Subject: Parcel-carrying hexacopter for our coastal delivery trials

Hello,

Our research group studies parcel delivery between coastal villages. We need an electric six-rotor drone that carries a parcel in a closed compartment. With our partner sites we'll build 50 a year and fly them in our own experiments, so we'll also repair and alter them ourselves.

The payload is 5 kg, in parcels up to 200 x 160 x 110 mm. We load by hand while the aircraft stands on the ground. With a full parcel it must hover for 19 minutes and land with a fifth of its charge left. Plan for 3.9 kW in that hover, at 51.8 V nominal, which is what our chargers serve. The coast is gusty, so total thrust should be at least 2.5 times the loaded weight.

Our pads allow 2.75 m over the blade tips. For the van, the aircraft must go into a circle of 1.4 m and a height of 0.9 m, by hand, without tools and without loose pieces. Two people carry it, so keep it under 30 kg ready to fly without a parcel.

It flies in rain and salt air; IP43 is enough. Many landing places are rough grass. Please keep 250 mm free under the parcel compartment, and let it survive a touchdown at 1.5 m/s with a full parcel.

We break things. A damaged rotor with its support must come off with hand tools, without taking the centre frame apart. We need live video, and telemetry both by direct radio and by the mobile network.

You're free to choose processes and suppliers.

Regards,
Coastal delivery trials group

---

**What the brief turns into**

I budget 23.5 kg ready to fly. The parts and wires add up to about 26.4 kg, an estimate until the first one is weighed, so I size for 31.4 kg with the parcel.

- Hover: 31.4 x 9.81 = 308 N, or 51 N a rotor.
- Full thrust: 150 N a rotor, 900 N in all. Everything on board then feels 900 / 31.4 = 28.7 m/s², gravity included, which is the load case for the parcel. With the box empty it is 900 / 26.4 = 34.1 m/s², which is the load case for the battery.
- Standing: 308 / 4 = 77 N a leg.

**Rotors, pad and van**

Six rotors on an 850 mm radius also stand 850 mm apart. Propellers of 762 mm leave 88 mm between tips and span 2 x 850 + 762 = 2,462 mm.

| Choice | Taken | Alternative | Why it loses |
|---|---|---|---|
| Propeller | 762 mm | 610 mm | Hover power rises as 1/diameter: 4.9 kW, 15 minutes |
| | | 914 mm | With the same tip gap it spans 2.92 m |
| Fold position | 406 mm from centre | 230 mm, close to the body | The folded arm's tip needs a 1.42 m circle |
| Fold direction | Sideways, upright pin | Downwards, level pin | The arm drops under its own weight as soon as the nut is undone |
| Legs | Splayed 20° | Upright from the same sockets | The track shrinks from 676 to 233 mm |
| Battery | On a tray above the parcel | On the deck, under the canopy | Every change of pack means taking the canopy off |

**Power for 19 minutes**

Six discs cover 2.74 m², so ideal hover power is 308^1.5 / √(2 x 1.2 x 2.74) = 2.1 kW. I allow 3.9 kW for real blades, motors and controllers. The 14-cell, 30 Ah pack holds 1,554 Wh; four fifths of that at 3.9 kW lasts 19 minutes.

Each propeller sits directly on its motor, without gears. Torque and thrust both follow speed squared. If full thrust takes the motor's peak of 5.7 N m, hover takes 5.7 x 51 / 150 = 1.9 N m, against 2.5 N m rated. The shaft runs in two 12 x 24 x 6 bearings. At full speed a blade pulls about 2.3 kN, an estimate. An 8 mm bush seated 2 mm deep in hub and top plate carries it. With its chamfers taken off, that is 2,300 / (8 x 3.2) = 90 MPa; the M5 bolt only sets the pinch.

**Arms that bend little and come out alone**

The tubes are 30 mm across, with 4 mm of wall at the root and 2 mm outside.

- Root tube at the sleeve's mouth: 150 N x 650 mm / 1,884 mm³ = 52 MPa.
- Root tube at the antenna holes of the front left arm: 150 x 572 / 1,212 = 71 MPa.
- Outer tube at the fold: 150 x 356 / 1,155 = 46 MPa.

Aluminium 7075 yields near 500 MPa, and a threefold peak at the antenna holes is 213 MPa, so stiffness rather than yield sets these walls. Fatigue at the holes isn't shown yet and has to be calculated before release. I thin the walls where a fitting carries the moment, and over the last 150 mm. Carbon tube would be lighter. I keep 7075 because the tubes are stepped inside, cross-drilled and pinned, and accept the mass.

Two clamps, at radii of 84 and 138 mm, squeeze each root sleeve between two 2 mm plates. The moment at the outer clamp is 150 x 0.712 = 107 N m. Across plates 47 mm apart that is 2.3 kN; dowels carry it if friction gives: two a plate, each gripping 1.4 mm of it, press with 2,300 / (2 x 4 x 1.4) = 205 MPa. An M4 screw clocks each arm and another each motor mount, so the rotors stand level without a gauge.

**A fold for flight loads**

A union nut with an M42 x 1.5 thread draws the two faces together and takes the flight loads, 150 x 0.444 = 67 N m at full thrust; the 6 mm pin guides the swing. Whether a hand-tight nut keeps the faces shut is still open: I must work out its preload before we build. A red O-ring under its mouth resists loosening, and shows when the nut isn't home. Undone, the nut slides back about 40 mm and stays on the arm. The arm then swings 98°. Before that, its propeller is turned across the arm and its blades are folded inwards; the next arm's propeller is turned across too.

**Battery, parcel and legs**

The tray hangs on all four legs. The pack slides in on two rails against a stop and is strapped down. The box hangs below, with a rear door that swings down by hand; its lower edge then clears the ground by 123 mm. A 10 mm sill keeps the parcel in. Foam sleeves on the skids land first, 7 mm before the metal tees.

**Leads and dry rooms**

Two power leads and a signal lead run inside each arm. Three loose turns in the outer tube give about 55 mm of slack for the fold. A rubber bung at the root grips the leads, so that folding doesn't pull on their plugs. The distribution board lies in a walled well between the plates. The other boards stand on the deck, where a gasket meets the canopy above its arches. Two separate 5 V feeds supply the flight controller. Its four dampers give √(2,400 / 0.13) / 2π = 22 Hz, below the rotors' 37 Hz or more in hover. The compass stands high in the nose, away from the battery leads.

**Materials and processes at 50 a year**

| Pieces | Material | Process | What it asks of the shape |
|---|---|---|---|
| Centre plates, tray | 7075 | Routed sheet | Flat, rounded inside corners |
| Arm tubes, legs, skids | 7075 | Sawn tube, bored or drilled where needed | Stock diameters |
| Fold halves, lock sleeves | 7075 | Turned, then milled | Round bodies |
| Root sleeves, leg sockets, skid tees | 6061 | Turned; sockets and tees also milled | Few set-ups |
| Root clamps, tray collars | 6061 | Milled | Open profiles |
| Motor mounts | 6063 | Own extrusion, machined | One section; 300 a year |
| Propeller hubs | 7075 | Milled | Blade seats cut from above |
| Canopy | ASA | Vacuum formed | Draft, no undercuts |
| Hoods, lamp caps, lead clamp | ASA | Printed | A flat face to print on |
| Box, door, battery rails | PETG | Printed | In the box, the parcel's weight along the layers |
| Gaskets, liner | Foam | Cut from sheet | Flat |

Motors, controllers, blades, battery, radios, receivers and camera gimbal are bought.

**Building and repairing it**

Each arm is built up with its motor and controller, and its plugs go on last because they pass neither bung nor fold. Lower plate, well and deck close over loose clamps; the arms slide in to a shoulder, get their locating screws, are tightened and plugged in. Regulators, flight controller, legs and tray follow, then hoods, lamp caps and antennas, and at the end battery, canopy and propellers.

To change an arm, take off the canopy and lift the flight controller's plate. Unplug the arm and any antenna or rangefinder leads, remove one screw and slacken four nuts. The plates stay together.

**Check against the brief**

| Target | Verdict |
|---|---|
| 5 kg; 200 x 160 x 110 mm parcel | Size met: 221 x 180 mm inside, 129 mm free over the sill; load to be tested |
| Loading on the ground | Met: rear door, sill 310 mm up |
| 19 minutes, 3.9 kW | To be tested; no reserve beyond the fifth |
| 51.8 V | Met: 14 x 3.7 V |
| Thrust 2.5 times weight | 900 / 308 = 2.9 by calculation; to be tested |
| 2.75 m over the tips | Met: 2.46 m |
| 1.4 m circle, 0.9 m high, no tools | Met: 1.27 m and 0.78 m |
| Under 30 kg | Met on the estimate of 26.4 kg |
| IP43, salt air | To be tested |
| 250 mm under the compartment | Met: 283 mm, at the hinges |
| 1.5 m/s touchdown | To be tested; first yield estimated at 1.75 m/s |
| Arm replaced with hand tools | Met: canopy off, controller plate lifted, one screw out, four nuts slack |
| Video, radio and mobile network | Met: camera, air unit and modem fitted |

The weak spots and open points:

- The mass is 12% over my budget; if hover takes more than 3.9 kW, weight must come off or the pack must grow.
- At full thrust a rotor rises an estimated 8 to 9 mm.
- The arms' first bending modes lie near 18 Hz, so the rotors pass through them while running up. The controllers must be set not to dwell there.
- The tray is the most stressed plate; its stress at full thrust and touchdown must be settled first, and its 2.5 mm thickened if that is too high.
- The fold nut's preload and the fatigue at the antenna holes still have to be calculated.
- The sealing suits rain, not jets or ditching.

design.py (build123d, millimetres) builds the pieces and their assembly, and ends with product, the parts list, where each made piece names the folder of its shop programs. Its other words: bodies: what moves as one, the first standing still; joins: how the copies of a body hold; joints: a tree, each at 0 in the pose drawn; stops: copies that meet at the end of a range; couples: gears, screws, belts and cables; followers: pushed along until they touch; cables: drawn only; order: each copy with the way it comes from, and how far; show: about six seconds of the product at work; carries: the load of its use; yearly: how many are made in a year; spec: the ratings, loads, sizes and flows of such a product; drives: what moves each axis; tools: tool points with their payload; balances: it walks, flies, swims or balances. Part 1 of 4:

FILE: design.py
"""Parcel hexacopter: six folding arms on a plate sandwich, two skids, a battery tray and a 5 kg parcel box.

Pieces are placed with the nose along +X, and HEADING then turns the whole. Arm pieces are drawn along +X about the
tube's axis, pod pieces about the point where the rotor's axis meets it, and leg pieces along +Z with +Y outboard.
"""
import math

from build123d import *


# ---------------------------------------------------------------- layout
HEADING = Rot(0, 0, -90)
ARM_Z = 650
ROTOR_R = 850
ARM_ANGLES = [30, 90, 150, 210, 270, 330]
CLOCKWISE = [0, 2, 4]
PROP_ANGLES = [20, 15, 170, 25, 65, 0]  # where each propeller stands, from +X
PITCH = {3: 0.5, 4: 0.7, 5: 0.8}
CLEAR = {3: 3.4, 4: 4.5, 5: 5.5}
GLUE_GAP = 0.15
LEAD_IN = 0.5
SQUEEZED = 0.8  # of its cord is left of an O-ring as fitted

# ---------------------------------------------------------------- canopy
CANOPY_WALL = 2
# height over the arms, nose x and half width, front shoulder x y, waist y, rear shoulder x y, tail x and half width, corner radius
CANOPY_ROWS = [
    (-26, 222, 33, 81, 151, 164, -97, 153, -192, 45, 30),
    (0, 220, 32, 80, 149, 162, -96, 151, -190, 44, 30),
    (26, 218, 31, 79, 147, 160, -95, 149, -188, 43, 30),
    (44, 216, 31, 79, 138, 150, -94, 139, -184, 42, 30),
    (62, 214, 32, 84, 114, 122, -95, 112, -177, 42, 30),
    (82, 211, 34, 90, 101, 107, -97, 99, -170, 41, 30),
    (104, 207, 36, 96, 88, 93, -100, 87, -162, 39, 28),
    (119, 194, 33, 95, 71, 76, -100, 73, -150, 35, 24),
    (125, 160, 25, 80, 48, 53, -92, 52, -133, 27, 18),
    (126, 122, 16, 60, 28, 32, -80, 31, -114, 17, 12),
]
ARCH_W, ARCH_TOP, ARCH_R = 76, 32, 22
CANOPY_SCREW_FROM_SHOULDER = 26
CANOPY_BUSH, CANOPY_BUSH_FREE = 6, 7
GASKET_T, GASKET_W, GASKET_NIP, GASKET_HOLE = 10, 14, 1.8, 7.2  # on the deck's rim; it meets the canopy above the arches

# ---------------------------------------------------------------- centre frame
PLATE_T, TRAY_T = 2, 2.5
PLATE_GAP = 45
PLATE_INSET = 7
FLOOR_Z, DECK_Z = ARM_Z - PLATE_GAP / 2, ARM_Z + PLATE_GAP / 2 + PLATE_T
BELLY_Z = FLOOR_Z - PLATE_T
CLAMP_RADII = (84, 138)
CLAMP_L, CLAMP_W, CLAMP_BOLT, CLAMP_SPLIT = 54, 10, 22, 0.4
DOWEL_D, DOWEL_L, DOWEL_Y, DOWEL_HOLE, DOWEL_DEPTH = 4, 8, 14, 4.1, 6.2  # they carry an arm's moment into the plates if the clamps' friction gives
POST_D, CANOPY_POST_W, POST_TAP = 8, 10, 10
POSTS = [(x, s * y) for x, y in ((192, 25), (48, 84), (-48, 84), (-166, 28)) for s in (1, -1)]
LEAD_D, LEAD_Y, LEAD_Z = 6.5, 12, 552  # the battery's leads
WAY_D, WAY_BORE, WAY_X = 10, 7, 92  # cable holes, each with a grommet that is sealed round its leads with silicone
DECK_WAYS = [(-WAY_X, 0), (WAY_X, 0)]
FLOOR_WAYS = [(0, LEAD_Y), (0, -LEAD_Y), *DECK_WAYS]
DECK_OPENING = 124  # the arms' plugs are reached through it, and the distribution board lifts out
WELL_T, WELL_LIP, WELL_PLAY = 2.4, 4, 0.15  # walls between the inner clamps shut that board in

# ---------------------------------------------------------------- arms
TUBE_D, TUBE_WALL, ROOT_WALL, LEG_WALL, SKID_WALL = 30, 2, 4, 1, 1.5
TIP_WALL, TIP_L = 1, 150  # the outer tube is thinner at its tip, where it is hardly bent
END_WALL, END_L = 2, 40  # the root tube is thinner at both ends, where sleeve and fork carry the moment
SOCKET_D = 35
ROOT_FROM, ROOT_TO, ROOT_DEPTH, ROOT_BORE = 78, 200, 72, 31
LAND_D, LAND_L, LAND_X = 37, 4, CLAMP_RADII[1] + CLAMP_W / 2 + 0.1  # an arm slides in until this shoulder meets its outer clamp
ROOT_NECK, ROOT_SCREW, BUNG_T, BUNG_D, BUNG_NIP = 3, 156, 8, 33, 0.4
LOCATOR, TUBE_HOLE = 4, 3.1  # an M4 screw in a reamed hole clocks each arm and each pod; M3 screws pin the bonded tubes
ARM_LEAD_D, SIGNAL_D, COAX_D = 4.2, 2.6, 2
BUNG_LEAD, BUNG_SIGNAL, COAX_Z = (4.2, -2), 4, 9.5  # where they pass the bung
FOLD_R, FOLD_RANGE = 406, 98  # the arms fold sideways, all the same way round
BARREL_D, FOLD_THREAD, FOLD_PITCH = 40, 42, 1.5
FORK_L, FORK_FLOOR, FORK_SCREW, FORK_FLANGE, FLANGE_R = 74, 24, 68.5, 22, 0.4
TONGUE_L, TONGUE_FLOOR, TONGUE_SCREW, TONGUE_COLLAR, TONGUE_COLLAR_D = 88, 28, 80, 28, 41.6
TONGUE_THREAD, GROOVE_W, GROOVE_D, FOLD_CORD = (12, 22), 2.4, 39.5, 1.5
PIN_D, PIN_Z, KNUCKLE_R, FORK_BORE, EYE_BORE = 6, -11, 6, 6.03, 6.07
TONGUE_W, FORK_W, KNUCKLE_PLAY = 11, 22, 0.05
FORK_RECESS, TONGUE_RECESS, RECESS_Z, RECESS_R = 6.3, 11, -2, 3
WIRE_WAY_D, WIRE_WAY_Z, FOLD_BUSH_BORE, FOLD_BUSH_L, FOLD_BUSH_BACK = 16, 4, 13, 18, 0.5
FUNNEL_D, FUNNEL_X = 25, 17  # drilled cones that lead the wires into their way
FUNNEL_TIP = 0.3 * FUNNEL_D
COIL_FROM, COIL_R, COIL_PITCH, COIL_TURNS = 500, 8, 60, 3  # the wires' slack, 54 long, of which the fold takes 24 to 31
SLEEVE_D, SLEEVE_BACK, SLEEVE_MOUTH = 46, -26, 26  # 8 turns free it, then it slides back against the fork's screws
SLEEVE_THREAD_FROM, SLEEVE_LIP_D, SLEEVE_SEAL_D = 10.5, 35.4, 42.1  # its mouth squeezes the O-ring by 13%, on the last two turns only
SLEEVE_FLUTES, FLUTE_R, FLUTE_DEPTH, FLUTE_L = 12, 5, 0.8, 34
ANTENNA_R = {0: 278, 1: 298, 4: 298}  # arm: where its antenna clamp sits
ANTENNA_CLAMP_L, ANTENNA_SEAT, ANTENNA_BOLT, ANTENNA_EAR, ANTENNA_WAY = 32, 26, 22, 7, 8
PEG_X, PEG_HOLE = 11, 4.2  # a peg in each half keeps the antennas upright
SMA_D, SMA_PITCH, SMA_WALL, SMA_BODY, SMA_STUD, SMA_AF, SMA_NUT, SMA_DEPTH = 6.35, 0.706, 3, 5, 11, 8, 1.6, 7  # SMA socket, 1/4-36

# ---------------------------------------------------------------- pods
MOUNT_L, MOUNT_W, MOUNT_TOP, MOUNT_WING, MOUNT_RING, MOUNT_BORE = 84, 44, 46, 4, 36, 30.05
TUNNEL_W, TUNNEL_Z = 40, (20, 42)
CROWN_WALL, PORT_BOSS = 2, 3.5  # the tunnel's floor follows the tube and the bosses of the covers' screws
LUG_W, LUG_L, LUG_R, LUG_Z, SLIT, PINCH_Z, PINCH_X = 16, 12, 5.5, -31, 2, -24, (-24, 0, 24)
FIN_Z, FIN_T, FIN_H, MOUNT_CHIN = (23, 29, 35), 2, 4, 10
PORT_Y, PORT_Z, PORT_TAP = 17.5, 14.5, 9
MOTOR_HOLES = [(x, y) for x in (-17, 17) for y in (-33, 33)]
PILOT_D, PILOT_H = 28, 2
HOOD_L, HOOD_TOP, HOOD_R, HOOD_WALL, HOOD_NOSE, HOOD_PLAY = 33, 54, 16, 2.4, 7, 0.3
FEED_X, FEED_D, DRAIN_D = -60, 16, 3  # the wires' way out of the tube, and a drain under it
CAP_T, LENS_D, LENS_L, LENS_FLANGE, LENS_RIM, LENS_WALL, LENS_R, LENS_CORD = 5.5, 33, 27, 37, 2, 2, 10, 2
MOTOR_D, BASE_D, BASE_T, BELL_FROM, BELL_TOP = 90, 84, 7, 55, 82
SHAFT_D, BEARING_D, BEARING_W, BEARING_Z = 12, 24, 6, (49, 68)  # 6901
STATOR_D, STATOR_Z, SLOTS, POLES = 81, (56, 72), 36, 42
ESC_X, ESC_W, ESC_H, ESC_SCREWS, ESC_SINK = (-26, 38), 36, 18, (-20, 30), 6.9
BULLETS, BULLET_D, BULLET_L = [(-14, 28.5), (-13, 36), (14, 28.5)], 6, 14  # the three phases' plugs
PROP_D, PIVOT_X, BLADE_T, BLADE_ROOT_R, BLADE_SHANK, SHIM_T, BUSH_D = 762, 30, 9, 12, 24, 0.5, 8
HUB_L, HUB_W, HUB_FOOT_D, HUB_FOOT, HUB_T, HUB_BLOCK, HUB_R, HUB_TOP_T, SPIGOT_D = 88, 30, 29, 7, 4, 32, 3, 3, 10
HUB_HOLES = [(x, y) for x in (-7.5, 7.5) for y in (-7.5, 7.5)]
PIVOT_HOLES = [(PIVOT_X, 0), (-PIVOT_X, 0)]
HUB_GAP = BLADE_T + 2 * SHIM_T
BUSH_SEAT = 2  # the bush stands so deep in hub and plate, and carries the blade's pull into them
BUSH_L = HUB_GAP + 2 * BUSH_SEAT - 0.2  # short, so that the locknut can pinch the blade between its shims
HUB_H = HUB_FOOT + HUB_T + HUB_GAP
# radius, chord, pitch angle, thickness, rise
BLADE_ROWS = [(48, 22, 0, 8, 0), (64, 27, 6, 8, 0), (90, 46, 17, 7.5, 0), (125, 64, 19, 7, 1), (170, 68, 15, 6, 2), (230, 58, 11, 5, 4),
              (290, 45, 9, 3.8, 6), (340, 33, 8, 2.8, 8), (368, 23, 7, 2, 9), (PROP_D / 2, 9, 7, 1.2, 9.5)]

# ---------------------------------------------------------------- landing gear
LEG_D, LEG_X, LEG_LEAN = 20, 57, 20
SKID_D, SKID_L, SKID_Y, SKID_Z = 16, 628, 338, 17
FOAM_D, FOAM_L, PLUG_T = 34, 176, 6
FITTING_D = 25
LEG_HEAD_D, LEG_HEAD, LEG_SOCKET_L, LEG_BOLT = 34, 18, 50, 40
LEG_HOLES = [(0, 12), (9.5, -4), (-9.5, -4)]
TEE_END, TEE_SOLE, TEE_FLOOR, TEE_MOUTH, TEE_SCREW, TEE_SEAT, TEE_SLIT, PINCH_PLAY = 12, 10, 20, 44, 14, 6, 1.5, 0.03
COLLAR_D, COLLAR_H, COLLAR_LUG, COLLAR_LUG_W, COLLAR_EAR, COLLAR_EAR_W, COLLAR_FILLET = 27, 20, 29, 20, 23, 14, 5.5
COLLAR_SCREW, COLLAR_HOLES = (17.5, -14), [(5.5, -22), (-5.5, -22)]
BRACKET_Z, BRACKET_H, BRACKET_RING, BRACKET_W, BRACKET_EAR, BRACKET_EAR_T, BRACKET_SCREW = 352, 22, 28, 26, 22, 14, 17
WHIP_X, WHIP_BEND, WHIP_SPLAY, WHIP_L = 20, 75, 41, 138
LEG_REACH = (BELLY_Z - SKID_Z) / math.cos(math.radians(LEG_LEAN))
LEG_L = round(LEG_REACH - LEG_HEAD - TEE_FLOOR, 2)

# ---------------------------------------------------------------- tray, battery, box
TRAY_Z, TRAY_X, TRAY_Y, TRAY_EAR_X, TRAY_EAR_Y = 460, 142, 94, 76, 164
BATTERY = (250, 176, 125)
GUIDE_L, GUIDE_H, GUIDE_T, GUIDE_LEDGE, GUIDE_WALL, GUIDE_FOOT, GUIDE_FOOT_T, GUIDE_FLARE = 240, 16, 5, 16, 5, 15, 4, 12  # the battery's rails
GUIDE_Y, GUIDE_HOLES = BATTERY[1] / 2 + 0.5, [(x, 10) for x in (-90, 0, 90)]
STRAP_Y, STRAP_W, STRAP_T, STRAP_SLOT = 48, 25, 1.2, 8
STOP_W, STOP_H, STOP_FOOT, STOP_T, STOP_R, STOP_HOLES = 50, 22, 17, 2, 2, [(11.5, 15), (11.5, -15)]
BOX_FRONT, BOX_REAR, BOX_W, BOX_H, BOX_WALL, BOX_R = 120, -116, 184, 154, 3, 3
BOX_SKIN = 1.8  # sides and front; floor and roof are thicker, for the parcel and the latches
RAIL_Y, RAIL_W, RAIL_H = 78, 12, 6
BOX_HOLES = [(x, y) for x in (-95, 95) for y in (-RAIL_Y, RAIL_Y)]
BOX_Z = TRAY_Z - TRAY_T - RAIL_H - BOX_H
DOOR_T, DOOR_GAP, SEAL_T, SEAL_W = 4, 2, 3, 8  # the door is at the rear
HINGE_Y, HINGE_DROP, HINGE_R, HINGE_W, HINGE_CHEEK, HINGE_PLAY, HINGE_BORE, DOOR_SKIRT, DOOR_LIFT = 55, 10, 4, 10, 7, 0.4, 3.2, 1, 5.3
LATCH_Y, LATCH_DROP, LATCH_BOSS, CAM_L, CAM_W, CAM_T = 52, 22, 9, 24, 14, 3
POCKET_W, POCKET_RISE, POCKET_WALL, POCKET_LEAD, LATCH_RAMP, LATCH_PLAY = 32, 2.6, 1.8, 1.4, 2.3, 0.2
LATCH_TURN, CAM_HUB_R, CAM_NOTCH_R, LATCH_LUG = 90, 12.5, 7.5, 40  # the lug, in degrees, stops the cam at both ends of its turn
DETENT_R, DETENT_D, DETENT_L, DETENT_BALL, DETENT_SEAT, DETENT_STROKE = 8.5, 5, 6, 4, 3, 0.9
KNOB_D, KNOB_H, KNOB_FOOT, WING_T, STEM_D, STEM_FLATS, KNOB_CORD = 34, 17, 3, 7, 7.9, 6, 2.5
KNOB_GAP = SQUEEZED * KNOB_CORD
LINER_T, SILL_H = 5, 10

# ---------------------------------------------------------------- electrics
VOLTS, FULL_VOLTS, HOVER_AMPS = 51.8, 58.8, 75
BOARD_T = 1.6
PDB_D, BOARD_LIFT = 116, 10
PDB_Z = FLOOR_Z + BOARD_LIFT
PDB_HOLES = [(x, y) for x in (-25.5, 25.5) for y in (-44, 44)]
XT60_R, XT60_PIN_R, XT60_L, XT60_W, XT60_H, XT60_PITCH, XT60_PLUG = 39, 41, 17, 16, 8.2, 7.2, 14  # Amass XT60
VH_PITCH, VH_HOLE = 3.96, 1.7
XA_H, VH_H, GH_OUT, SMA_OUT, PLUG_GRIP = 10, 16.5, 6, 15, 0.04  # how far the mated JST XA, VH and GH and the SMA plugs stand out
SIGNAL_R, TRUNK_X, BUS_X, FEED_PLUG_X, FEED_PLUG_Y = 39, -22, -13, 21, (-10, 0, 10)
REG_X, REG_L, REG_W = 144, 80, 80
REG_Z = DECK_Z + BOARD_LIFT
REG_HOLES = [(x, y) for x in (-35, 35) for y in (-35, 35)]
REG_PLUG_X, REG_PLUG_Y, PAYLOAD_PLUG_Y = 34, (-22, 0, 22), (-9, 0, 9)  # 5 V A, 12 V and 5 V B: feeds at the front, outputs at the rear
DAMPER_D, DAMPER_H, DAMPER_FOOT, DAMPER_WALL, DAMPER_TAP = 14, 18, 9, 0.8, 4.6  # four carry 0.13 kg at 22 Hz, under the rotors' 37 Hz in hover
FC_PLATE, FC_PLATE_T, FC_SEAT, FC_NOTCH = 112, 2, (88, 56), 76
DAMPERS = [(x, y) for x in (-50, 50) for y in (-50, 50)]
FC_SIZE, FC_HOLES = (76, 44, 22), [(x, y) for x in (-26, 26) for y in (-15, 15)]
RECEIVER_Y, RECEIVER_SIZE = 111, (56, 36, 16)
RADIO_AT, MODEM_AT, RADIO_SIZE, MODEM_SIZE, UNIT_HOLE = (-139, 23), (-132, -23), (42, 44, 22), (28, 40, 22), 14
COMPASS_X, COMPASS_LIFT, COMPASS_SIZE, COMPASS_HOLE, COMPASS_FOOT = 190, 60, (22, 24, 11), 17, 2  # high in the nose, far from the battery's leads
# Sockets: the way that each faces, its place across that face, its height, and its ways (0 for SMA)
FC_PORTS = {"throttles": (180, 9, 6.5, 8), "bus": (180, -5, 6.5, 4), "battery": (180, -15, 6.5, 4),
            "modem": (180, 15, 15.5, 4), "switch": (180, 5, 15.5, 4), "sensor": (180, -5, 15.5, 4), "radio": (180, -15, 15.5, 4),
            "gimbal": (0, -8, 6.5, 4), "rangefinder": (0, 8, 6.5, 4), "5 V A": (0, -13, 15.5, 6), "compass": (0, 0, 15.5, 4), "5 V B": (0, 13, 15.5, 6),
            "receiver 1": (90, -14, 6.5, 4), "receiver 2": (270, -14, 6.5, 4)}
RECEIVER_PORTS = {"antenna": (270, -12, 9, 0), "data": (270, 14, 9, 4)}
RADIO_PORTS = {"long whip": (0, -13, 8, 0), "whip 1": (0, 0, 8, 0), "whip 2": (0, 13, 8, 0), "12 V": (0, -14, 17.5, 2), "data": (0, -3, 17.5, 4), "video": (0, 11, 17.5, 8)}
MODEM_PORTS = {"antenna 1": (0, 8, 8, 0), "antenna 2": (0, -8, 8, 0), "12 V": (0, 9, 17.5, 2), "data": (0, -6, 17.5, 4)}
COMPASS_PORTS = {"data": (180, 0, 6, 4)}
GIMBAL_PORTS = {"video": (180, 0, 14.5, 8), "12 V": (180, -5, 5, 2), "data": (180, 5, 5, 4)}
SWITCH_X, SENSOR_X, SENSOR_HOLE, MAIN_Z = -165, -56, 8, 604
RELIEF_X, RELIEF_L, RELIEF_W, RELIEF_BOLT, RELIEF_BAR, RELIEF_SEAT, RELIEF_NIP = -112, 64, 12, 27, 9, 5.5, 0.3
COAX_OFF, TIE_Z, TIE_W, TIE_T = 16, (425, 520), 2.5, 1
CAMERA_X, CAMERA_Z, CAMERA_D, GIMBAL_SIZE = 174, 542, 78, (48, 48, 24)
CAMERA_HOLES = [(x, y) for x in (-12, 12) for y in (-12, 12)]
GIMBAL_WASHER = 1  # lengthens the grip of the gimbal's screws, so that they keep their preload

LOW = (Align.CENTER, Align.CENTER, Align.MIN)
HIGH = (Align.CENTER, Align.CENTER, Align.MAX)
CUT = Mode.SUBTRACT


# ================================================================ helpers
def outline(points, plane=Plane.XY, radius=0):
    """A closed polygon on a plane, its corners rounded."""
    with BuildSketch(plane) as sketch:
        Polygon(*points, align=None)
        if radius:
            fillet(sketch.vertices(), radius)
    return sketch.sketch


def mirrored(half):
    """A symmetric outline from its points on the +y side."""
    return half + [(x, -y) for x, y in reversed(half)]


def rod(at, along, d, length, mode=Mode.ADD):
    add(Solid.make_cylinder(d / 2, length, Plane(at, z_dir=along)), mode=mode)


def hole(at, along, d, depth):
    rod(at, along, d, depth, CUT)


def drilled(at, along, d, depth):
    """A blind hole that ends in the drill's point."""
    hole(at, along, d, depth)
    add(Solid.make_cone(d / 2, 0, 0.3 * d, Plane(Vector(at) + Vector(along) * depth, z_dir=along)), mode=CUT)


def tapped(at, along, size, depth):
    """A blind tapped hole, with the tap drill three pitches deeper."""
    hole(at, along, size, depth)
    drilled(at, along, size - PITCH[size], depth + 3 * PITCH[size])


def sink(at, along, d):
    """A 90 degree countersink, or a bore's lead-in, d across at its mouth."""
    add(Solid.make_cone(d / 2, 0, d / 2, Plane(at, z_dir=along)), mode=CUT)


def sector(inner, outer, start, end):
    """Part of a ring, between two angles."""
    with BuildSketch() as sketch:
        with BuildLine():
            arcs = [CenterArc((0, 0), r, start, end - start) for r in (inner, outer)]
            for t in (0, 1):
                Line(arcs[0] @ t, arcs[1] @ t)
        make_face()
    return sketch.sketch


def block(xs, ys, zs, mode=Mode.ADD):
    (x0, x1), (y0, y1), (z0, z1) = sorted(xs), sorted(ys), sorted(zs)
    add(Solid.make_box(x1 - x0, y1 - y0, z1 - z0, Plane((x0, y0, z0))), mode=mode)


def both(width):
    return -width / 2, width / 2


def polar(r, angle, across=0):
    a = math.radians(angle)
    return r * math.cos(a) - across * math.sin(a), r * math.sin(a) + across * math.cos(a)


def facing(at, way):
    """Places a piece at a point with its +Z along a direction."""
    return Plane(at, z_dir=way).location


def leg_y(z):
    return SKID_Y - (z - SKID_Z) * math.tan(math.radians(LEG_LEAN))


LEVEL = Plane((0, 0, 0), x_dir=(1, 0, 0), z_dir=(0, *polar(1, 90 - LEG_LEAN)))  # the horizontal, seen from a leg


# ================================================================ canopy
def canopy_corners(row):
    _, nose, nose_w, front_x, front_y, waist, rear_x, rear_y, tail, tail_w, _ = row
    return [Vector(p) for p in mirrored([(nose, nose_w), (front_x, front_y), (0, waist), (rear_x, rear_y), (tail, tail_w)])]


def facets(row):
    """Each side of a canopy section: its middle and its outward normal."""
    corners = canopy_corners(row)
    return [((a + b) / 2, (b - a).cross(Vector(0, 0, 1)).normalized()) for a, b in zip(corners, corners[1:] + corners[:1])]


def inset(row, by):
    """The corners of a section whose sides are each moved inward by their own amount."""
    sides = [(n, n.dot(p) - d) for (p, n), d in zip(facets(row), by)]
    return [((c * m.Y - d * n.Y) / n.cross(m).Z, (d * n.X - c * m.X) / n.cross(m).Z) for (n, c), (m, d) in zip(sides[-1:] + sides, sides)]


def eased(rows):
    """Cuts the corners between rows, so that a loft through them flows and never bulges."""
    pairs = [tuple(p + (q - p) * t for p, q in zip(a, b)) for a, b in zip(rows, rows[1:]) for t in (0.25, 0.75)]
    return [rows[0], *pairs, rows[-1]]


def canopy_body(wall=0):
    """The canopy's skin as a solid, or with a wall the room under it."""
    rows, sections = eased(eased(CANOPY_ROWS)), []
    for k, row in enumerate(rows):
        under, over = rows[max(k - 1, 0)], rows[min(k + 1, len(rows) - 1)]
        slopes = [(a - b).dot(n) / (over[0] - under[0]) for (a, _), (b, _), (_, n) in zip(facets(under), facets(over), facets(row))]
        drop = wall * min(slopes) / math.hypot(1, min(slopes))
        by = [min(wall * math.hypot(1, s) - s * drop, 1.6 * wall) for s in slopes]
        sections.append(outline(inset(row, by), Plane.XY.offset(row[0] - drop), row[-1] - wall / 2))
    with BuildPart() as body:
        loft(sections)
    return body.part


def canopy_row(z):
    """The canopy's section at any height."""
    rows = eased(eased(CANOPY_ROWS))
    under, over = next((a, b) for a, b in zip(rows, rows[1:]) if b[0] >= z)
    return [p + (q - p) * (z - under[0]) / (over[0] - under[0]) for p, q in zip(under, over)]


def canopy_screws():
    """Where each canopy screw meets the skin, and the way that it faces."""
    corners, sides = canopy_corners(CANOPY_ROWS[1]), facets(CANOPY_ROWS[1])
    return [(corners[a] + (corners[b] - corners[a]).normalized() * CANOPY_SCREW_FROM_SHOULDER, sides[min(a, b)][1])
            for a, b in ((1, 0), (3, 4), (6, 5), (8, 9))]


CANOPY_SCREWS = canopy_screws()
CANOPY_POSTS = [(p - n * (CANOPY_WALL + CANOPY_BUSH + CANOPY_POST_W / 2), n) for p, n in CANOPY_SCREWS]


def make_canopy():
    skin, room = canopy_body(), canopy_body(CANOPY_WALL)
    with BuildPart() as canopy:
        add(skin)
        add(room, mode=CUT)
        for angle in ARM_ANGLES:
            with BuildSketch(Plane.YZ.rotated((0, 0, angle)).offset(CLAMP_RADII[0])):
                with Locations((0, ARCH_TOP)):
                    RectangleRounded(ARCH_W, 4 * ARCH_TOP, ARCH_R, align=(Align.CENTER, Align.MAX))
            extrude(amount=CANOPY_ROWS[0][1], mode=CUT)
        for at, out in CANOPY_SCREWS:
            hole(at + out * 2, -out, 5, 8)
    return canopy.part


def make_canopy_bush():
    with BuildPart() as bush:
        Cylinder(5, CANOPY_BUSH_FREE, align=LOW)
        Hole(2.1)
    return bush.part


def make_sealing_washer():
    with BuildPart() as washer:
        Cylinder(5, 1.5, align=LOW)
        Hole(2.1)
    return washer.part


# ================================================================ centre frame
CLAMP_HOLES = [polar(r, a, s * CLAMP_BOLT) for a in ARM_ANGLES for r in CLAMP_RADII for s in (1, -1)]
POST_HOLES = POSTS + [(p.X, p.Y) for p, _ in CANOPY_POSTS]
LEGS = [(x, side) for side in (-1, 1) for x in (LEG_X, -LEG_X)]
SOCKET_HOLES = [(x + side * u, side * (leg_y(BELLY_Z) + v)) for x, side in LEGS for u, v in LEG_HOLES]
TRAY_HOLES = [(x + side * u, side * (leg_y(TRAY_Z - TRAY_T) + v)) for x, side in LEGS for u, v in COLLAR_HOLES]
UNIT_HOLES = [(x, y + s * UNIT_HOLE) for x, y in (RADIO_AT, MODEM_AT) for s in (1, -1)]
COMPASS_POSTS = [(COMPASS_X, s * COMPASS_HOLE) for s in (1, -1)]
ARM_LOCATORS = [polar(CLAMP_RADII[0], a) for a in ARM_ANGLES]
RECEIVER_HOLES = [(s * (UNIT_HOLE + 8), y) for y in (RECEIVER_Y, -RECEIVER_Y) for s in (1, -1)]
SENSOR_HOLES = [(SENSOR_X, LEAD_Y + s * SENSOR_HOLE) for s in (1, -1)]
GIMBAL_HOLES = [(CAMERA_X + x, y) for x, y in CAMERA_HOLES]
RELIEF_HOLES = [(RELIEF_X, s * RELIEF_BOLT) for s in (1, -1)]
REG_POSTS = [(REG_X + x, y) for x, y in REG_HOLES]


def plate_blank(side):
    """What both centre plates share: the outline, and the holes of clamps and posts. side is 1 above the arms and -1 below."""
    edge = outline(inset(CANOPY_ROWS[2], [PLATE_INSET] * 10), radius=CANOPY_ROWS[2][-1] - PLATE_INSET)
    with BuildSketch() as blank:
        add(edge)
        with Locations(*CLAMP_HOLES, *POST_HOLES):
            Circle(CLEAR[4] / 2, mode=CUT)
        with Locations(*[polar(r, a, side * DOWEL_Y) for a in ARM_ANGLES for r in CLAMP_RADII]):
            Circle(DOWEL_HOLE / 2, mode=CUT)
    return blank.sketch


def make_lower_plate():
    blank = plate_blank(-1)
    with BuildPart() as plate:
        extrude(blank, PLATE_T)
        with Locations(*SOCKET_HOLES):
            Hole(CLEAR[4] / 2)
        with Locations(*PDB_HOLES, *SENSOR_HOLES, *GIMBAL_HOLES, *RELIEF_HOLES):
            Hole(CLEAR[3] / 2)
        with Locations(*FLOOR_WAYS):
            Hole(WAY_D / 2)
        with Locations((SWITCH_X, 0)):
            Hole(10.2 / 2)
    return plate.part


def make_upper_plate():
    blank = plate_blank(1)
    with BuildPart() as plate:
        extrude(blank, PLATE_T)
        with Locations(*DAMPERS, *RECEIVER_HOLES, *REG_POSTS, *UNIT_HOLES, *COMPASS_POSTS):
            Hole(CLEAR[3] / 2)
        with Locations(*ARM_LOCATORS):
            Hole(CLEAR[LOCATOR] / 2)
        with Locations(*DECK_WAYS):
            Hole(WAY_D / 2)
        Hole(DECK_OPENING / 2)
    return plate.part


def make_canopy_gasket():
    """Its holes close round the heads of the screws on the deck's rim."""
    row, outer = canopy_row(DECK_Z + GASKET_T - ARM_Z), CANOPY_WALL - GASKET_NIP
    edge, opening = (outline(inset(row, [by] * 10), radius=row[-1] - by / 2) for by in (outer, outer + GASKET_W))
    with BuildPart() as gasket:
        with BuildSketch():
            add(edge)
            add(opening, mode=CUT)
            with Locations(*POST_HOLES, *CLAMP_HOLES):
                Circle(GASKET_HOLE / 2, mode=CUT)
        extrude(amount=GASKET_T)
    return gasket.part


def make_well_wall():
    """Stands between two inner clamps, bedded in sealant. Its lips embrace their corners and cover their splits."""
    r, across = CLAMP_RADII[0] - CLAMP_W / 2 - WELL_PLAY, -CLAMP_L / 2 - WELL_PLAY
    sleeve = -SOCKET_D / 2 - WELL_PLAY
    lips = [(r - WELL_T, across - WELL_T), (r - WELL_T, sleeve), (r, sleeve), (r, across),
            (r + WELL_LIP, across), (r + WELL_LIP, across - WELL_T), (r + WELL_T / 2, across - WELL_T)]
    section = outline(mirrored([polar(along, ARM_ANGLES[0], side) for along, side in reversed(lips)]))
    with BuildPart() as wall:
        extrude(section, PLATE_GAP - 0.2, dir=(0, 0, 1))
        chamfer(wall.edges().group_by(Axis.Z)[-1], LEAD_IN)
    return wall.part


def make_root_clamp():
    """Half of a clamp; two lie face to face round the root sleeve, a gap apart, so that the bolts squeeze it."""
    with BuildPart() as clamp:
        with BuildSketch(Plane.YZ):
            with Locations((0, CLAMP_SPLIT)):
                Rectangle(CLAMP_L, PLATE_GAP / 2 - CLAMP_SPLIT, align=(Align.CENTER, Align.MIN))
            Circle(SOCKET_D / 2, mode=CUT)
        extrude(amount=CLAMP_W / 2, both=True)
        chamfer(clamp.edges().filter_by(Axis.X).group_by(Axis.Z)[0].filter_by(lambda e: abs(e.center().Y) < CLAMP_BOLT), LEAD_IN)
        with Locations((0, CLAMP_BOLT), (0, -CLAMP_BOLT)):
            Hole(CLEAR[4] / 2)
        drilled((0, DOWEL_Y, PLATE_GAP / 2), (0, 0, -1), DOWEL_HOLE, DOWEL_DEPTH)
        Hole(LOCATOR / 2)
    return clamp.part


def make_rim_post():
    with BuildPart() as post:
        Cylinder(POST_D / 2, PLATE_GAP, align=LOW)
        chamfer(post.edges().filter_by(GeomType.CIRCLE), LEAD_IN)
        tapped((0, 0, 0), (0, 0, 1), 4, POST_TAP)
        tapped((0, 0, PLATE_GAP), (0, 0, -1), 4, POST_TAP)
    return post.part


def make_canopy_post():
    with BuildPart() as post:
        Box(CANOPY_POST_W, CANOPY_POST_W, PLATE_GAP, align=LOW)
        tapped((0, 0, 0), (0, 0, 1), 4, POST_TAP)
        tapped((0, 0, PLATE_GAP), (0, 0, -1), 4, POST_TAP)
        hole((CANOPY_POST_W / 2, 0, PLATE_GAP / 2), (-1, 0, 0), 4, CANOPY_POST_W)
    return post.part


# ================================================================ arms
SEAT_R = (TUBE_D + GLUE_GAP) / 2
ROOT_TUBE_X = (ROOT_TO - ROOT_DEPTH, FOLD_R - FORK_FLOOR)
OUTER_TUBE_X = (FOLD_R + TONGUE_FLOOR, ROTOR_R + MOUNT_L / 2)


def make_root_sleeve():
    """Bonded over the root tube; it takes the clamps' squeeze. With its locating screw out and four nuts slack, the arm pulls out alone."""
    r, c, shoulder, neck, land = SOCKET_D / 2, LEAD_IN, ROOT_TUBE_X[0], 14, LAND_D / 2
    section = outline([(ROOT_FROM, ROOT_BORE / 2 + c), (ROOT_FROM, r - c), (ROOT_FROM + c, r),
                       (LAND_X, r), (LAND_X, land), (LAND_X + LAND_L, land), (LAND_X + LAND_L, r), (ROOT_TO - c, r), (ROOT_TO, r - c),
                       (ROOT_TO, SEAT_R + c), (ROOT_TO - c, SEAT_R), (shoulder, SEAT_R), (shoulder, neck), (shoulder - ROOT_NECK, neck),
                       (shoulder - ROOT_NECK, ROOT_BORE / 2), (ROOT_FROM + c, ROOT_BORE / 2)])
    with BuildPart() as sleeve:
        revolve(section, Axis.X)
        hole((CLAMP_RADII[0], 0, 0), (0, 0, 1), LOCATOR, r)
        hole((ROOT_SCREW, 0, 0), (0, 1, 0), 3, r)
    return sleeve.part


def make_root_bung():
    """Grips the arm's leads, so that folding doesn't pull on their plugs, and keeps water out of the body. Holes that aren't used stay blanked."""
    (y, z), face = BUNG_LEAD, ROOT_TUBE_X[0] - ROOT_NECK
    with BuildPart() as bung:
        with BuildSketch(Plane.YZ.offset(face)):
            Circle(BUNG_D / 2)
            for d, places in ((ARM_LEAD_D, [(y, z), (-y, z)]), (SIGNAL_D, [(0, BUNG_SIGNAL)]), (COAX_D, [(0, COAX_Z), (0, -COAX_Z)])):
                with Locations(*places):
                    Circle((d - BUNG_NIP) / 2, mode=CUT)
        extrude(amount=-BUNG_T)
    return bung.part


def make_root_tube(antenna_r=None):
    with BuildPart() as tube:
        with BuildSketch(Plane.YZ.offset(ROOT_TUBE_X[0])):
            Circle(TUBE_D / 2)
            Circle(TUBE_D / 2 - ROOT_WALL, mode=CUT)
        extrude(amount=ROOT_TUBE_X[1] - ROOT_TUBE_X[0])
        for x, way in zip(ROOT_TUBE_X, (1, -1)):
            hole((x, 0, 0), (way, 0, 0), TUBE_D - 2 * END_WALL, END_L)
            sink((x + way * END_L, 0, 0), (way, 0, 0), TUBE_D - 2 * END_WALL)
        with Locations((FOLD_R - FORK_SCREW, 0)):
            Hole(TUBE_HOLE / 2)
        hole((ROOT_SCREW, 0, 0), (0, 1, 0), TUBE_HOLE, TUBE_D)
        if antenna_r:
            with Locations((antenna_r, 0)):
                Hole(ANTENNA_WAY / 2)
            with Locations((antenna_r + PEG_X, 0)):
                Hole(PEG_HOLE / 2)
    return tube.part


def make_side_root_tube():
    return make_root_tube(ANTENNA_R[1])


def make_sensor_root_tube():
    return make_root_tube(ANTENNA_R[0])


def make_outer_tube():
    with BuildPart() as tube:
        with BuildSketch(Plane.YZ.offset(OUTER_TUBE_X[0])):
            Circle(TUBE_D / 2)
            Circle(TUBE_D / 2 - TUBE_WALL, mode=CUT)
        extrude(amount=OUTER_TUBE_X[1] - OUTER_TUBE_X[0])
        chamfer(tube.edges().group_by(Axis.X)[-1].sort_by(SortBy.RADIUS)[-1], LEAD_IN)
        hole((OUTER_TUBE_X[1], 0, 0), (-1, 0, 0), TUBE_D - 2 * TIP_WALL, TIP_L)
        with Locations((FOLD_R + TONGUE_SCREW, 0)):
            Hole(TUBE_HOLE / 2)
        hole((ROTOR_R + FEED_X, 0, 0), (0, 0, 1), FEED_D, TUBE_D)
        hole((ROTOR_R + FEED_X, 0, 0), (0, 0, -1), DRAIN_D, TUBE_D)
        hole((ROTOR_R, 0, 0), (0, -1, 0), LOCATOR, TUBE_D)
    return tube.part


def knuckle(width):
    """A round knuckle about the fold's pin, inside the barrel."""
    with BuildPart() as part:
        rod((0, -width / 2, PIN_Z), (0, 1, 0), 2 * KNUCKLE_R, width)
        rod((-KNUCKLE_R, 0, 0), (1, 0, 0), BARREL_D, 2 * KNUCKLE_R, Mode.INTERSECT)
    return part.part


def cheek_recesses(width):
    """What the mill clears on both sides of a knuckle."""
    with BuildSketch(Plane.YZ) as sketch:
        with Locations(*[(s * (width + BARREL_D) / 2, RECESS_Z - BARREL_D / 2) for s in (1, -1)]):
            RectangleRounded(BARREL_D, BARREL_D, RECESS_R)
    return sketch.sketch


def wire_way(way, depth):
    """The hole through half of the fold that takes the wires' bush."""
    hole((0, 0, WIRE_WAY_Z), (way, 0, 0), WIRE_WAY_D, depth)
    sink((0, 0, WIRE_WAY_Z), (way, 0, 0), WIRE_WAY_D + 2 * LEAD_IN)


def heel_z(x):
    """The tongue's stop face, which lies flat on the floor of the fork's slot when the arm is folded."""
    return PIN_Z - (FORK_RECESS + x * math.cos(math.radians(FOLD_RANGE))) / math.sin(math.radians(FOLD_RANGE))


def make_fold_fork():
    """The root half of the fold. x = 0 is the split; the lock sleeve's lip bears behind its flange."""
    r, s, f, c = BARREL_D / 2, SOCKET_D / 2, FUNNEL_D / 2, LEAD_IN
    section = outline([(0, 0), (0, r), (-FORK_FLANGE, r), (-FORK_FLANGE, s), (-FORK_L + c, s), (-FORK_L, s - c), (-FORK_L, SEAT_R + c),
                       (-FORK_L + c, SEAT_R), (-FORK_FLOOR, SEAT_R), (-FORK_FLOOR, f), (-FUNNEL_X, f), (FUNNEL_TIP - FUNNEL_X, 0)])
    ears, cheeks = knuckle(FORK_W), cheek_recesses(FORK_W)
    with BuildPart() as fork:
        revolve(section, Axis.X)
        fillet(fork.edges().filter_by(GeomType.CIRCLE).sort_by_distance((-FORK_FLANGE, s, 0))[0], FLANGE_R)
        extrude(cheeks, -FORK_RECESS, mode=CUT)
        add(ears)
        block((-FORK_RECESS, KNUCKLE_R), both(TONGUE_W + 2 * KNUCKLE_PLAY), (-r, WIRE_WAY_Z), CUT)
        wire_way(-1, FORK_FLOOR)
        hole((0, -r, PIN_Z), (0, 1, 0), FORK_BORE, BARREL_D)
        hole((-FORK_SCREW, -r, 0), (0, 1, 0), 3, BARREL_D)
    return fork.part


def make_fold_tongue():
    """The outer half of the fold, with the lock sleeve's M42 x 1.5 thread. The thread's relief holds the O-ring."""
    r, t, g, k, s, f, c = BARREL_D / 2, FOLD_THREAD / 2, GROOVE_D / 2, TONGUE_COLLAR_D / 2, SOCKET_D / 2, FUNNEL_D / 2, LEAD_IN
    start, end = TONGUE_THREAD
    section = outline([(0, 0), (0, r), (start - (t - r), r), (start, t), (end, t), (end, g), (end + GROOVE_W, g), (end + GROOVE_W, k), (TONGUE_COLLAR, k),
                       (TONGUE_COLLAR + k - s, s), (TONGUE_L - c, s), (TONGUE_L, s - c), (TONGUE_L, SEAT_R + c),
                       (TONGUE_L - c, SEAT_R), (TONGUE_FLOOR, SEAT_R), (TONGUE_FLOOR, f), (FUNNEL_X, f), (FUNNEL_X - FUNNEL_TIP, 0)])
    heel = outline([(0, -t), (0, heel_z(0)), (TONGUE_RECESS, heel_z(TONGUE_RECESS)), (TONGUE_RECESS, -t)], Plane.XZ)
    nose, cheeks = knuckle(TONGUE_W), cheek_recesses(TONGUE_W)
    with BuildPart() as tongue:
        revolve(section, Axis.X)
        extrude(cheeks, TONGUE_RECESS, mode=CUT)
        block((0, TONGUE_RECESS), both(BARREL_D), (-r, PIN_Z - KNUCKLE_R), CUT)
        extrude(heel, r, both=True, mode=CUT)
        add(nose)
        wire_way(1, TONGUE_FLOOR)
        hole((0, -r, PIN_Z), (0, 1, 0), EYE_BORE, BARREL_D)
        hole((TONGUE_SCREW, -r, 0), (0, 1, 0), 3, BARREL_D)
    return tongue.part


def make_lock_sleeve():
    """A union nut: it screws onto the tongue and draws the fork's flange against it. Home, it just hides the red O-ring."""
    r, t, core, lip, seal, c = SLEEVE_D / 2, FOLD_THREAD / 2, (FOLD_THREAD - FOLD_PITCH) / 2, SLEEVE_LIP_D / 2, SLEEVE_SEAL_D / 2, LEAD_IN
    section = outline([(SLEEVE_BACK, lip), (SLEEVE_BACK, r - 2), (SLEEVE_BACK + 4, r), (SLEEVE_MOUTH - c, r), (SLEEVE_MOUTH, r - c),
                       (SLEEVE_MOUTH, seal + c), (SLEEVE_MOUTH - 2 * c, seal), (TONGUE_THREAD[1], seal), (TONGUE_THREAD[1], t), (SLEEVE_THREAD_FROM, t),
                       (SLEEVE_THREAD_FROM, core), (-FORK_FLANGE, core), (-FORK_FLANGE, lip + c), (-FORK_FLANGE - c, lip)])
    with BuildPart() as sleeve:
        revolve(section, Axis.X)
        with BuildSketch(Plane.YZ.offset(SLEEVE_BACK)):
            with PolarLocations(r + FLUTE_R - FLUTE_DEPTH, SLEEVE_FLUTES):
                Circle(FLUTE_R)
        extrude(amount=FLUTE_L, mode=CUT)
    return sleeve.part


def make_fold_bush():
    """Keeps the wires off the metal where they bend."""
    with BuildPart() as bush:
        Cylinder(WIRE_WAY_D / 2 - 0.05, FOLD_BUSH_L, align=LOW)
        Hole(FOLD_BUSH_BORE / 2)
        fillet(bush.edges().filter_by(GeomType.CIRCLE).group_by(SortBy.RADIUS)[0], 1.2)
    return bush.part


def make_o_ring(bore, cord):
    with BuildPart() as ring:
        Torus((bore + cord) / 2, cord / 2)
    return ring.part


def make_dowel():
    with BuildPart() as dowel:
        Cylinder(DOWEL_D / 2, DOWEL_L, align=LOW)
        chamfer(dowel.edges().filter_by(GeomType.CIRCLE), DOWEL_D / 10)
    return dowel.part


def make_fold_pin():
    """A slip fit, bonded in the fork with retaining compound; in flight the lock sleeve shuts it in and takes its load."""
    with BuildPart() as pin:
        Cylinder(PIN_D / 2, FORK_W)
        chamfer(pin.edges().filter_by(GeomType.CIRCLE), LEAD_IN)
    return pin.part


# ================================================================ antennas
def make_antenna_clamp():
    """Half of a clamp with a seat for one antenna; the coax drops through a hole in the tube."""
    with BuildPart() as clamp:
        with BuildSketch(Plane.YZ):
            Circle(TUBE_D / 2 + 3.5)
            Rectangle(2 * ANTENNA_BOLT + 9, 2 * ANTENNA_EAR)
            Polygon((-15, 0), (15, 0), (12, ANTENNA_SEAT), (-12, ANTENNA_SEAT), align=None)
            Circle(TUBE_D / 2, mode=CUT)
        extrude(amount=ANTENNA_CLAMP_L / 2, both=True)
        split(bisect_by=Plane.XY.offset(CLAMP_SPLIT))
        chamfer(clamp.edges().filter_by(Axis.Y).group_by(Axis.Z)[-1], 4)
        with BuildSketch():
            RegularPolygon((SMA_AF + 0.4) / 2, 6, major_radius=False)
        extrude(amount=ANTENNA_SEAT - SMA_WALL, mode=CUT)
        Hole(3.3)
        rod((PEG_X, 0, TUBE_D / 2 - TUBE_WALL), (0, 0, 1), PEG_HOLE - 0.3, 2 * TUBE_WALL)
        with Locations((0, ANTENNA_BOLT), (0, -ANTENNA_BOLT)):
            Hole(CLEAR[3] / 2)
    return clamp.part


def make_sma_socket():
    """z = 0 is the outer face of the wall that it goes through."""
    with BuildPart() as socket:
        with BuildSketch(Plane.XY.offset(-SMA_WALL)):
            RegularPolygon(SMA_AF / 2, 6, major_radius=False)
        extrude(amount=-SMA_BODY)
        rod((0, 0, -SMA_WALL), (0, 0, 1), SMA_D, SMA_STUD)
    return socket.part


def antenna(profile, tip):
    """A sheathed antenna from its (radius, height) profile, with an SMA plug in its foot."""
    section = outline([(0, 0), *profile, (0, profile[-1][1])], Plane.XZ)
    with BuildPart() as part:
        revolve(section)
        fillet(part.edges().sort_by(Axis.Z)[-1], tip)
        hole((0, 0, 0), (0, 0, 1), SMA_D, SMA_DEPTH)
    return part.part


def make_gnss_antenna():
    return antenna([(13, 0), (13, 6), (9.5, 36), (8.5, 74)], 4)


def make_stub_antenna():
    return antenna([(11, 0), (10.5, 16)], 3)


def make_long_whip():
    return antenna([(10, 0), (9, 14), (4, 20), (2.5, 150)], 2)


def make_swivel_whip():
    base = antenna([(5, 0), (5, 15)], 1)
    with BuildPart() as whip:
        add(base)
        with Locations(Pos(0, 0, 15) * Rot(0, WHIP_BEND, 0)):
            Sphere(5.5)
            Cone(4, 3, WHIP_L, align=LOW)
    return whip.part


def make_rangefinder():
    with BuildPart() as finder:
        Cylinder(12, 19, align=LOW)
        fillet(finder.edges().sort_by(Axis.Z)[-1], 2)
        rod((0, 0, 0), (0, 0, -1), 6.5, SMA_WALL)
        for x in (-5, 5):
            hole((x, 0, 19), (0, 0, -1), 8, 1.5)
    return finder.part

# ================================================================ pods
LUG_SIDES = [-MOUNT_L / 2 - LUG_R, *[x + side for x in PINCH_X for side in both(LUG_L)], MOUNT_L / 2 + LUG_R]
LUG_GAPS = list(zip(LUG_SIDES[::2], LUG_SIDES[1::2]))


def mount_tunnel():
    with BuildSketch() as tunnel:
        with Locations((0, TUNNEL_Z[1])):
            Rectangle(TUNNEL_W, TUNNEL_Z[1] - PORT_Z - PORT_BOSS, align=(Align.CENTER, Align.MAX))
            Rectangle(2 * (PORT_Y - PORT_BOSS), TUNNEL_Z[1], align=(Align.CENTER, Align.MAX))
        Circle(TUBE_D / 2 + CROWN_WALL, mode=CUT)
        fillet(tunnel.vertices(), 1)
    return tunnel.sketch


def mount_section(bore=MOUNT_BORE):
    """The motor mount's extruded section: tube ring, pinch lugs, finned controller tunnel and motor flange."""
    tunnel = mount_tunnel()
    with BuildSketch() as section:
        Circle(MOUNT_RING / 2)
        Polygon(*[(y, z) for z, y in mirrored([(LUG_Z, LUG_W / 2), (0, LUG_W / 2), (4, MOUNT_RING / 2 - 1), (MOUNT_CHIN, MOUNT_W / 2),
                                               (MOUNT_TOP - MOUNT_WING, MOUNT_W / 2), (MOUNT_TOP - MOUNT_WING, BASE_D / 2), (MOUNT_TOP, BASE_D / 2)])], align=None)
        with Locations(*[(0, z) for z in FIN_Z]):
            SlotOverall(MOUNT_W + 2 * FIN_H, FIN_T)
        add(tunnel, mode=CUT)
        Circle(bore / 2, mode=CUT)
    return section.sketch


def mount_flange():
    with BuildSketch() as flange:
        with BuildLine():
            for s in (1, -1):
                ThreePointArc((s * MOUNT_L / 2, s * MOUNT_W / 2), (0, s * (BASE_D / 2 - 1)), (-s * MOUNT_L / 2, s * MOUNT_W / 2))
                Line((s * MOUNT_L / 2, -MOUNT_W / 2), (s * MOUNT_L / 2, MOUNT_W / 2))
        make_face()
    return flange.sketch


def make_motor_mount():
    section, flange = Plane.YZ * mount_section(), mount_flange()
    with BuildPart() as mount:
        extrude(section, MOUNT_L / 2, both=True)
        with BuildSketch(Plane.XY.offset(MOUNT_TOP)):
            Rectangle(2 * MOUNT_L, 2 * MOUNT_L)
            add(flange, mode=CUT)
        extrude(amount=-MOUNT_WING, mode=CUT)
        block(both(MOUNT_L), both(SLIT), (LUG_Z, 0), CUT)
        with BuildSketch(Plane.XZ):
            for left, right in LUG_GAPS:
                with Locations((left, -MOUNT_RING / 2)):
                    RectangleRounded(right - left, -LUG_Z, LUG_R, align=(Align.MIN, Align.MAX))
        extrude(amount=LUG_W / 2, both=True, mode=CUT)
        hole((0, 0, MOUNT_TOP), (0, 0, -1), PILOT_D + 0.2, PILOT_H + 0.2)
        for x, y in MOTOR_HOLES:
            hole((x, y, MOUNT_TOP), (0, 0, -1), CLEAR[4], MOUNT_WING)
        for x in ESC_SCREWS:
            hole((x, 0, MOUNT_TOP), (0, 0, -1), CLEAR[3], MOUNT_WING)
            sink((x, 0, MOUNT_TOP), (0, 0, -1), ESC_SINK)
        hole((0, 0, 0), (0, -1, 0), LOCATOR, MOUNT_W)
        sink((-MOUNT_L / 2, 0, 0), (1, 0, 0), MOUNT_BORE + 2 * LEAD_IN)
        for x in PINCH_X:
            hole((x, 0, PINCH_Z), (0, -1, 0), CLEAR[4], LUG_W / 2)
            hole((x, 0, PINCH_Z), (0, 1, 0), 4, LUG_W / 2)
        for end in (1, -1):
            for y in (PORT_Y, -PORT_Y):
                tapped((end * MOUNT_L / 2, y, PORT_Z), (-end, 0, 0), 3, PORT_TAP)
    return mount.part


def make_wire_hood():
    """Covers the loop of the motor's wires and the inboard end of the controller's tunnel; its nose closes on the motor's base."""
    face, end = -MOUNT_L / 2, -MOUNT_L / 2 - HOOD_L
    with BuildPart() as room:
        block((end + HOOD_WALL, face + HOOD_NOSE), both(MOUNT_W - 2 * HOOD_WALL), (TUNNEL_Z[0], HOOD_TOP - HOOD_WALL))
        fillet(room.edges().filter_by(Axis.Y).group_by(Axis.Z)[-1].sort_by(Axis.X)[0], HOOD_R - HOOD_WALL)
        block((end + HOOD_WALL, face), both(FEED_D + 4), (0, TUNNEL_Z[0]))
    with BuildPart() as hood:
        block((end, face), both(MOUNT_W), (MOUNT_CHIN, HOOD_TOP))
        fillet(hood.edges().filter_by(Axis.Y).group_by(Axis.Z)[-1].sort_by(Axis.X)[0], HOOD_R)
        block((face, face + HOOD_NOSE), both(MOUNT_W), (MOUNT_TOP + HOOD_PLAY, HOOD_TOP))
        add(room.part, mode=CUT)
        hole((0, 0, MOUNT_TOP + HOOD_PLAY), (0, 0, 1), BASE_D + 2 * HOOD_PLAY, HOOD_TOP)
        hole((end, 0, 0), (1, 0, 0), TUBE_D + 2 * HOOD_PLAY, HOOD_L)
        for y in (PORT_Y, -PORT_Y):
            hole((end, y, PORT_Z), (1, 0, 0), CLEAR[3], HOOD_L)
    return hood.part


def make_feed_grommet():
    """As it sits in the outer tube's curved wall."""
    r, lip = TUBE_D / 2, 1.2
    with BuildPart() as grommet:
        rod((-FEED_D, 0, 0), (1, 0, 0), 2 * (r + lip), 2 * FEED_D)
        hole((-FEED_D, 0, 0), (1, 0, 0), 2 * (r - TIP_WALL - lip), 2 * FEED_D)
        rod((0, 0, 0), (0, 0, 1), FEED_D + 3, TUBE_D, Mode.INTERSECT)
        with BuildPart(mode=CUT):
            rod((-FEED_D, 0, 0), (1, 0, 0), TUBE_D, 2 * FEED_D)
            hole((-FEED_D, 0, 0), (1, 0, 0), TUBE_D - 2 * TIP_WALL, 2 * FEED_D)
            hole((0, 0, 0), (0, 0, 1), FEED_D, TUBE_D)
        Hole(FEED_D / 2 - lip)
    return grommet.part


def make_lamp_cap():
    """Shuts the tunnel's outer end and presses the lens's rim home through an O-ring."""
    face = MOUNT_L / 2
    with BuildPart() as cap:
        with BuildSketch(Plane.YZ.offset(face)):
            Circle(MOUNT_W / 2 - 1)
            with Locations((0, 0)):
                RectangleRounded(MOUNT_W, MOUNT_TOP, 3, align=(Align.CENTER, Align.MIN))
        extrude(amount=CAP_T)
        hole((face, 0, 0), (1, 0, 0), LENS_FLANGE + 1, LENS_RIM + SQUEEZED * LENS_CORD)
        hole((face, 0, 0), (1, 0, 0), LENS_D + 0.4, CAP_T)
        for y in (PORT_Y, -PORT_Y):
            hole((face, y, PORT_Z), (1, 0, 0), CLEAR[3], CAP_T)
    return cap.part


def make_lens():
    r, inner = LENS_D / 2, LENS_D / 2 - LENS_WALL
    with BuildPart() as lens:
        with BuildSketch(Plane.XZ) as section:
            Polygon((inner, 0), (LENS_FLANGE / 2, 0), (LENS_FLANGE / 2, LENS_RIM), (r, LENS_RIM), (r, LENS_L), (0, LENS_L),
                    (0, LENS_L - LENS_R), (inner, LENS_L - LENS_R), align=None)
            fillet(section.vertices().group_by(Axis.Y)[-1].sort_by(Axis.X)[-1], LENS_R)
        revolve()
    return lens.part


def make_lamp():
    with BuildPart() as lamp:
        Cylinder(TUBE_D / 2 - TIP_WALL - 0.05, 10, align=HIGH)
        with PolarLocations(7, 3):
            Box(5, 5, 2, align=LOW)
    return lamp.part


def make_speed_controller():
    """Screwed to the tunnel's roof on thermal paste. Its supply, signal and lamp leads are potted in."""
    with BuildPart() as esc:
        block(ESC_X, both(ESC_W), (TUNNEL_Z[1] - ESC_H, TUNNEL_Z[1]))
        fillet(esc.edges().filter_by(Axis.X), 2)
        for y, z in BULLETS:  # each socket is drawn with its plug in it
            rod((ESC_X[0], y, z), (-1, 0, 0), BULLET_D, BULLET_L)
        for x in ESC_SCREWS:
            hole((x, 0, TUNNEL_Z[1]), (0, 0, -1), 3, 6)
    return esc.part


def make_motor_base():
    z, top, bore = MOUNT_TOP, BEARING_Z[1] + BEARING_W, BEARING_D / 2
    section = outline([(0, z - PILOT_H), (PILOT_D / 2, z - PILOT_H), (PILOT_D / 2, z), (BASE_D / 2, z), (BASE_D / 2, z + BASE_T), (32, z + BASE_T),
                       (30, z + 3), (17, z + 3), (17, STATOR_Z[0]), (15, STATOR_Z[0]), (15, top), (bore, top), (bore, BEARING_Z[1]), (bore - 1.5, BEARING_Z[1]),
                       (bore - 1.5, BEARING_Z[0] + BEARING_W), (bore, BEARING_Z[0] + BEARING_W), (bore, z - 0.5), (0, z - 0.5)], Plane.XZ)
    with BuildPart() as base:
        revolve(section)
        with Locations(*MOTOR_HOLES):
            Hole(2)
    return base.part


def make_motor_stator():
    r, height = STATOR_D / 2, STATOR_Z[1] - STATOR_Z[0]
    with BuildPart() as stator:
        with BuildSketch(Plane.XY.offset(STATOR_Z[0])):
            Circle(r)
            Circle(r - 1.2, mode=CUT)
            with PolarLocations(r, SLOTS, 180 / SLOTS):
                Rectangle(4, 1.6, mode=CUT)
            with PolarLocations(r - 6.5, SLOTS):
                Rectangle(12, 2.4)
            Circle(r - 12)
            with PolarLocations(21.5, 6):
                Circle(4, mode=CUT)
            Circle(15, mode=CUT)
        extrude(amount=height)
        with Locations((0, 0, sum(STATOR_Z) / 2)):
            with PolarLocations(r - 6.5, SLOTS):
                Box(9, 4.6, height + 4)
    return stator.part


def make_motor_bearing():
    with BuildPart() as bearing:
        Cylinder(BEARING_D / 2, BEARING_W, align=LOW)
        Hole(SHAFT_D / 2)
        for z, way in ((0, 1), (BEARING_W, -1)):
            with BuildSketch(Plane.XY.offset(z)):
                Circle(BEARING_D / 2 - 1.8)
                Circle(SHAFT_D / 2 + 1.8, mode=CUT)
            extrude(amount=0.4 * way, mode=CUT)
    return bearing.part


def make_motor_bell():
    """Magnet ring, vented top with its fan spokes, shaft and retainer."""
    r, shaft, low, high = MOTOR_D / 2, SHAFT_D / 2 - 0.01, BEARING_Z[0], BEARING_Z[1] + BEARING_W
    section = outline([(0, low - 2), (7.5, low - 2), (7.5, low), (shaft, low), (shaft, high), (7.5, high), (7.5, high + 1), (17, high + 1), (18, BELL_TOP - 4),
                       (r - 2, high + 1.5), (r - 2, BELL_FROM), (r, BELL_FROM), (r, BELL_TOP - 6), (r - 2, BELL_TOP - 4), (17, BELL_TOP),
                       (SPIGOT_D / 2 - 0.02, BELL_TOP), (SPIGOT_D / 2 - 0.02, BELL_TOP + 3), (0, BELL_TOP + 3)], Plane.XZ)
    with BuildPart() as bell:
        revolve(section)
        with BuildSketch(Plane.XY.offset(high)):
            Circle(r - 6)
            Circle(22, mode=CUT)
            with PolarLocations(r / 2 + 8, 8):
                Rectangle(r / 2, 8, rotation=20, mode=CUT)
        extrude(amount=BELL_TOP - high, mode=CUT)
        with Locations((0, 0, sum(STATOR_Z) / 2)):
            with PolarLocations(STATOR_D / 2 + 1.6, POLES):
                Box(2.2, 5, STATOR_Z[1] - STATOR_Z[0])
        for x, y in HUB_HOLES:
            hole((x, y, BELL_TOP), (0, 0, -1), 4, BELL_TOP - high - 1)
    return bell.part


def make_prop_hub():
    """Sits on the bell's spigot. Its middle block spaces the top plate and stops the blades when they fold."""
    with BuildPart() as hub:
        Cylinder(HUB_FOOT_D / 2, HUB_FOOT, align=LOW)
        with BuildSketch(Plane.XY.offset(HUB_FOOT)):
            SlotOverall(HUB_L, HUB_W)
        extrude(amount=HUB_T)
        with BuildSketch(Plane.XY.offset(HUB_FOOT + HUB_T)):
            RectangleRounded(HUB_BLOCK, HUB_W, HUB_R)
        extrude(amount=HUB_GAP)
        Hole(SPIGOT_D / 2)
        sink((0, 0, 0), (0, 0, 1), SPIGOT_D + 2 * LEAD_IN)
        with Locations(*HUB_HOLES):
            Hole(CLEAR[4] / 2)
        with Locations(*[(x, y, HUB_FOOT + HUB_T) for x, y in PIVOT_HOLES]):
            CounterBoreHole(CLEAR[5] / 2, BUSH_D / 2, BUSH_SEAT)
    return hub.part


def make_hub_plate():
    with BuildPart() as plate:
        with BuildSketch():
            SlotOverall(HUB_L, HUB_W)
            Circle(SPIGOT_D / 2 - 1, mode=CUT)
            with Locations(*HUB_HOLES):
                Circle(CLEAR[4] / 2, mode=CUT)
            with Locations(*PIVOT_HOLES):
                Circle(CLEAR[5] / 2, mode=CUT)
        extrude(amount=HUB_TOP_T)
        for x, y in PIVOT_HOLES:
            hole((x, y, 0), (0, 0, 1), BUSH_D, BUSH_SEAT)
    return plate.part


def make_blade_bush():
    with BuildPart() as bush:
        Cylinder(BUSH_D / 2 - 0.03, BUSH_L, align=LOW)
        chamfer(bush.edges().filter_by(GeomType.CIRCLE), 0.3)
        Hole(5.1 / 2)
    return bush.part


def make_blade_shim():
    with BuildPart() as shim:
        Cylinder(BLADE_ROOT_R - 1, SHIM_T, align=LOW)
        Hole(BUSH_D / 2 + 0.1)
    return shim.part
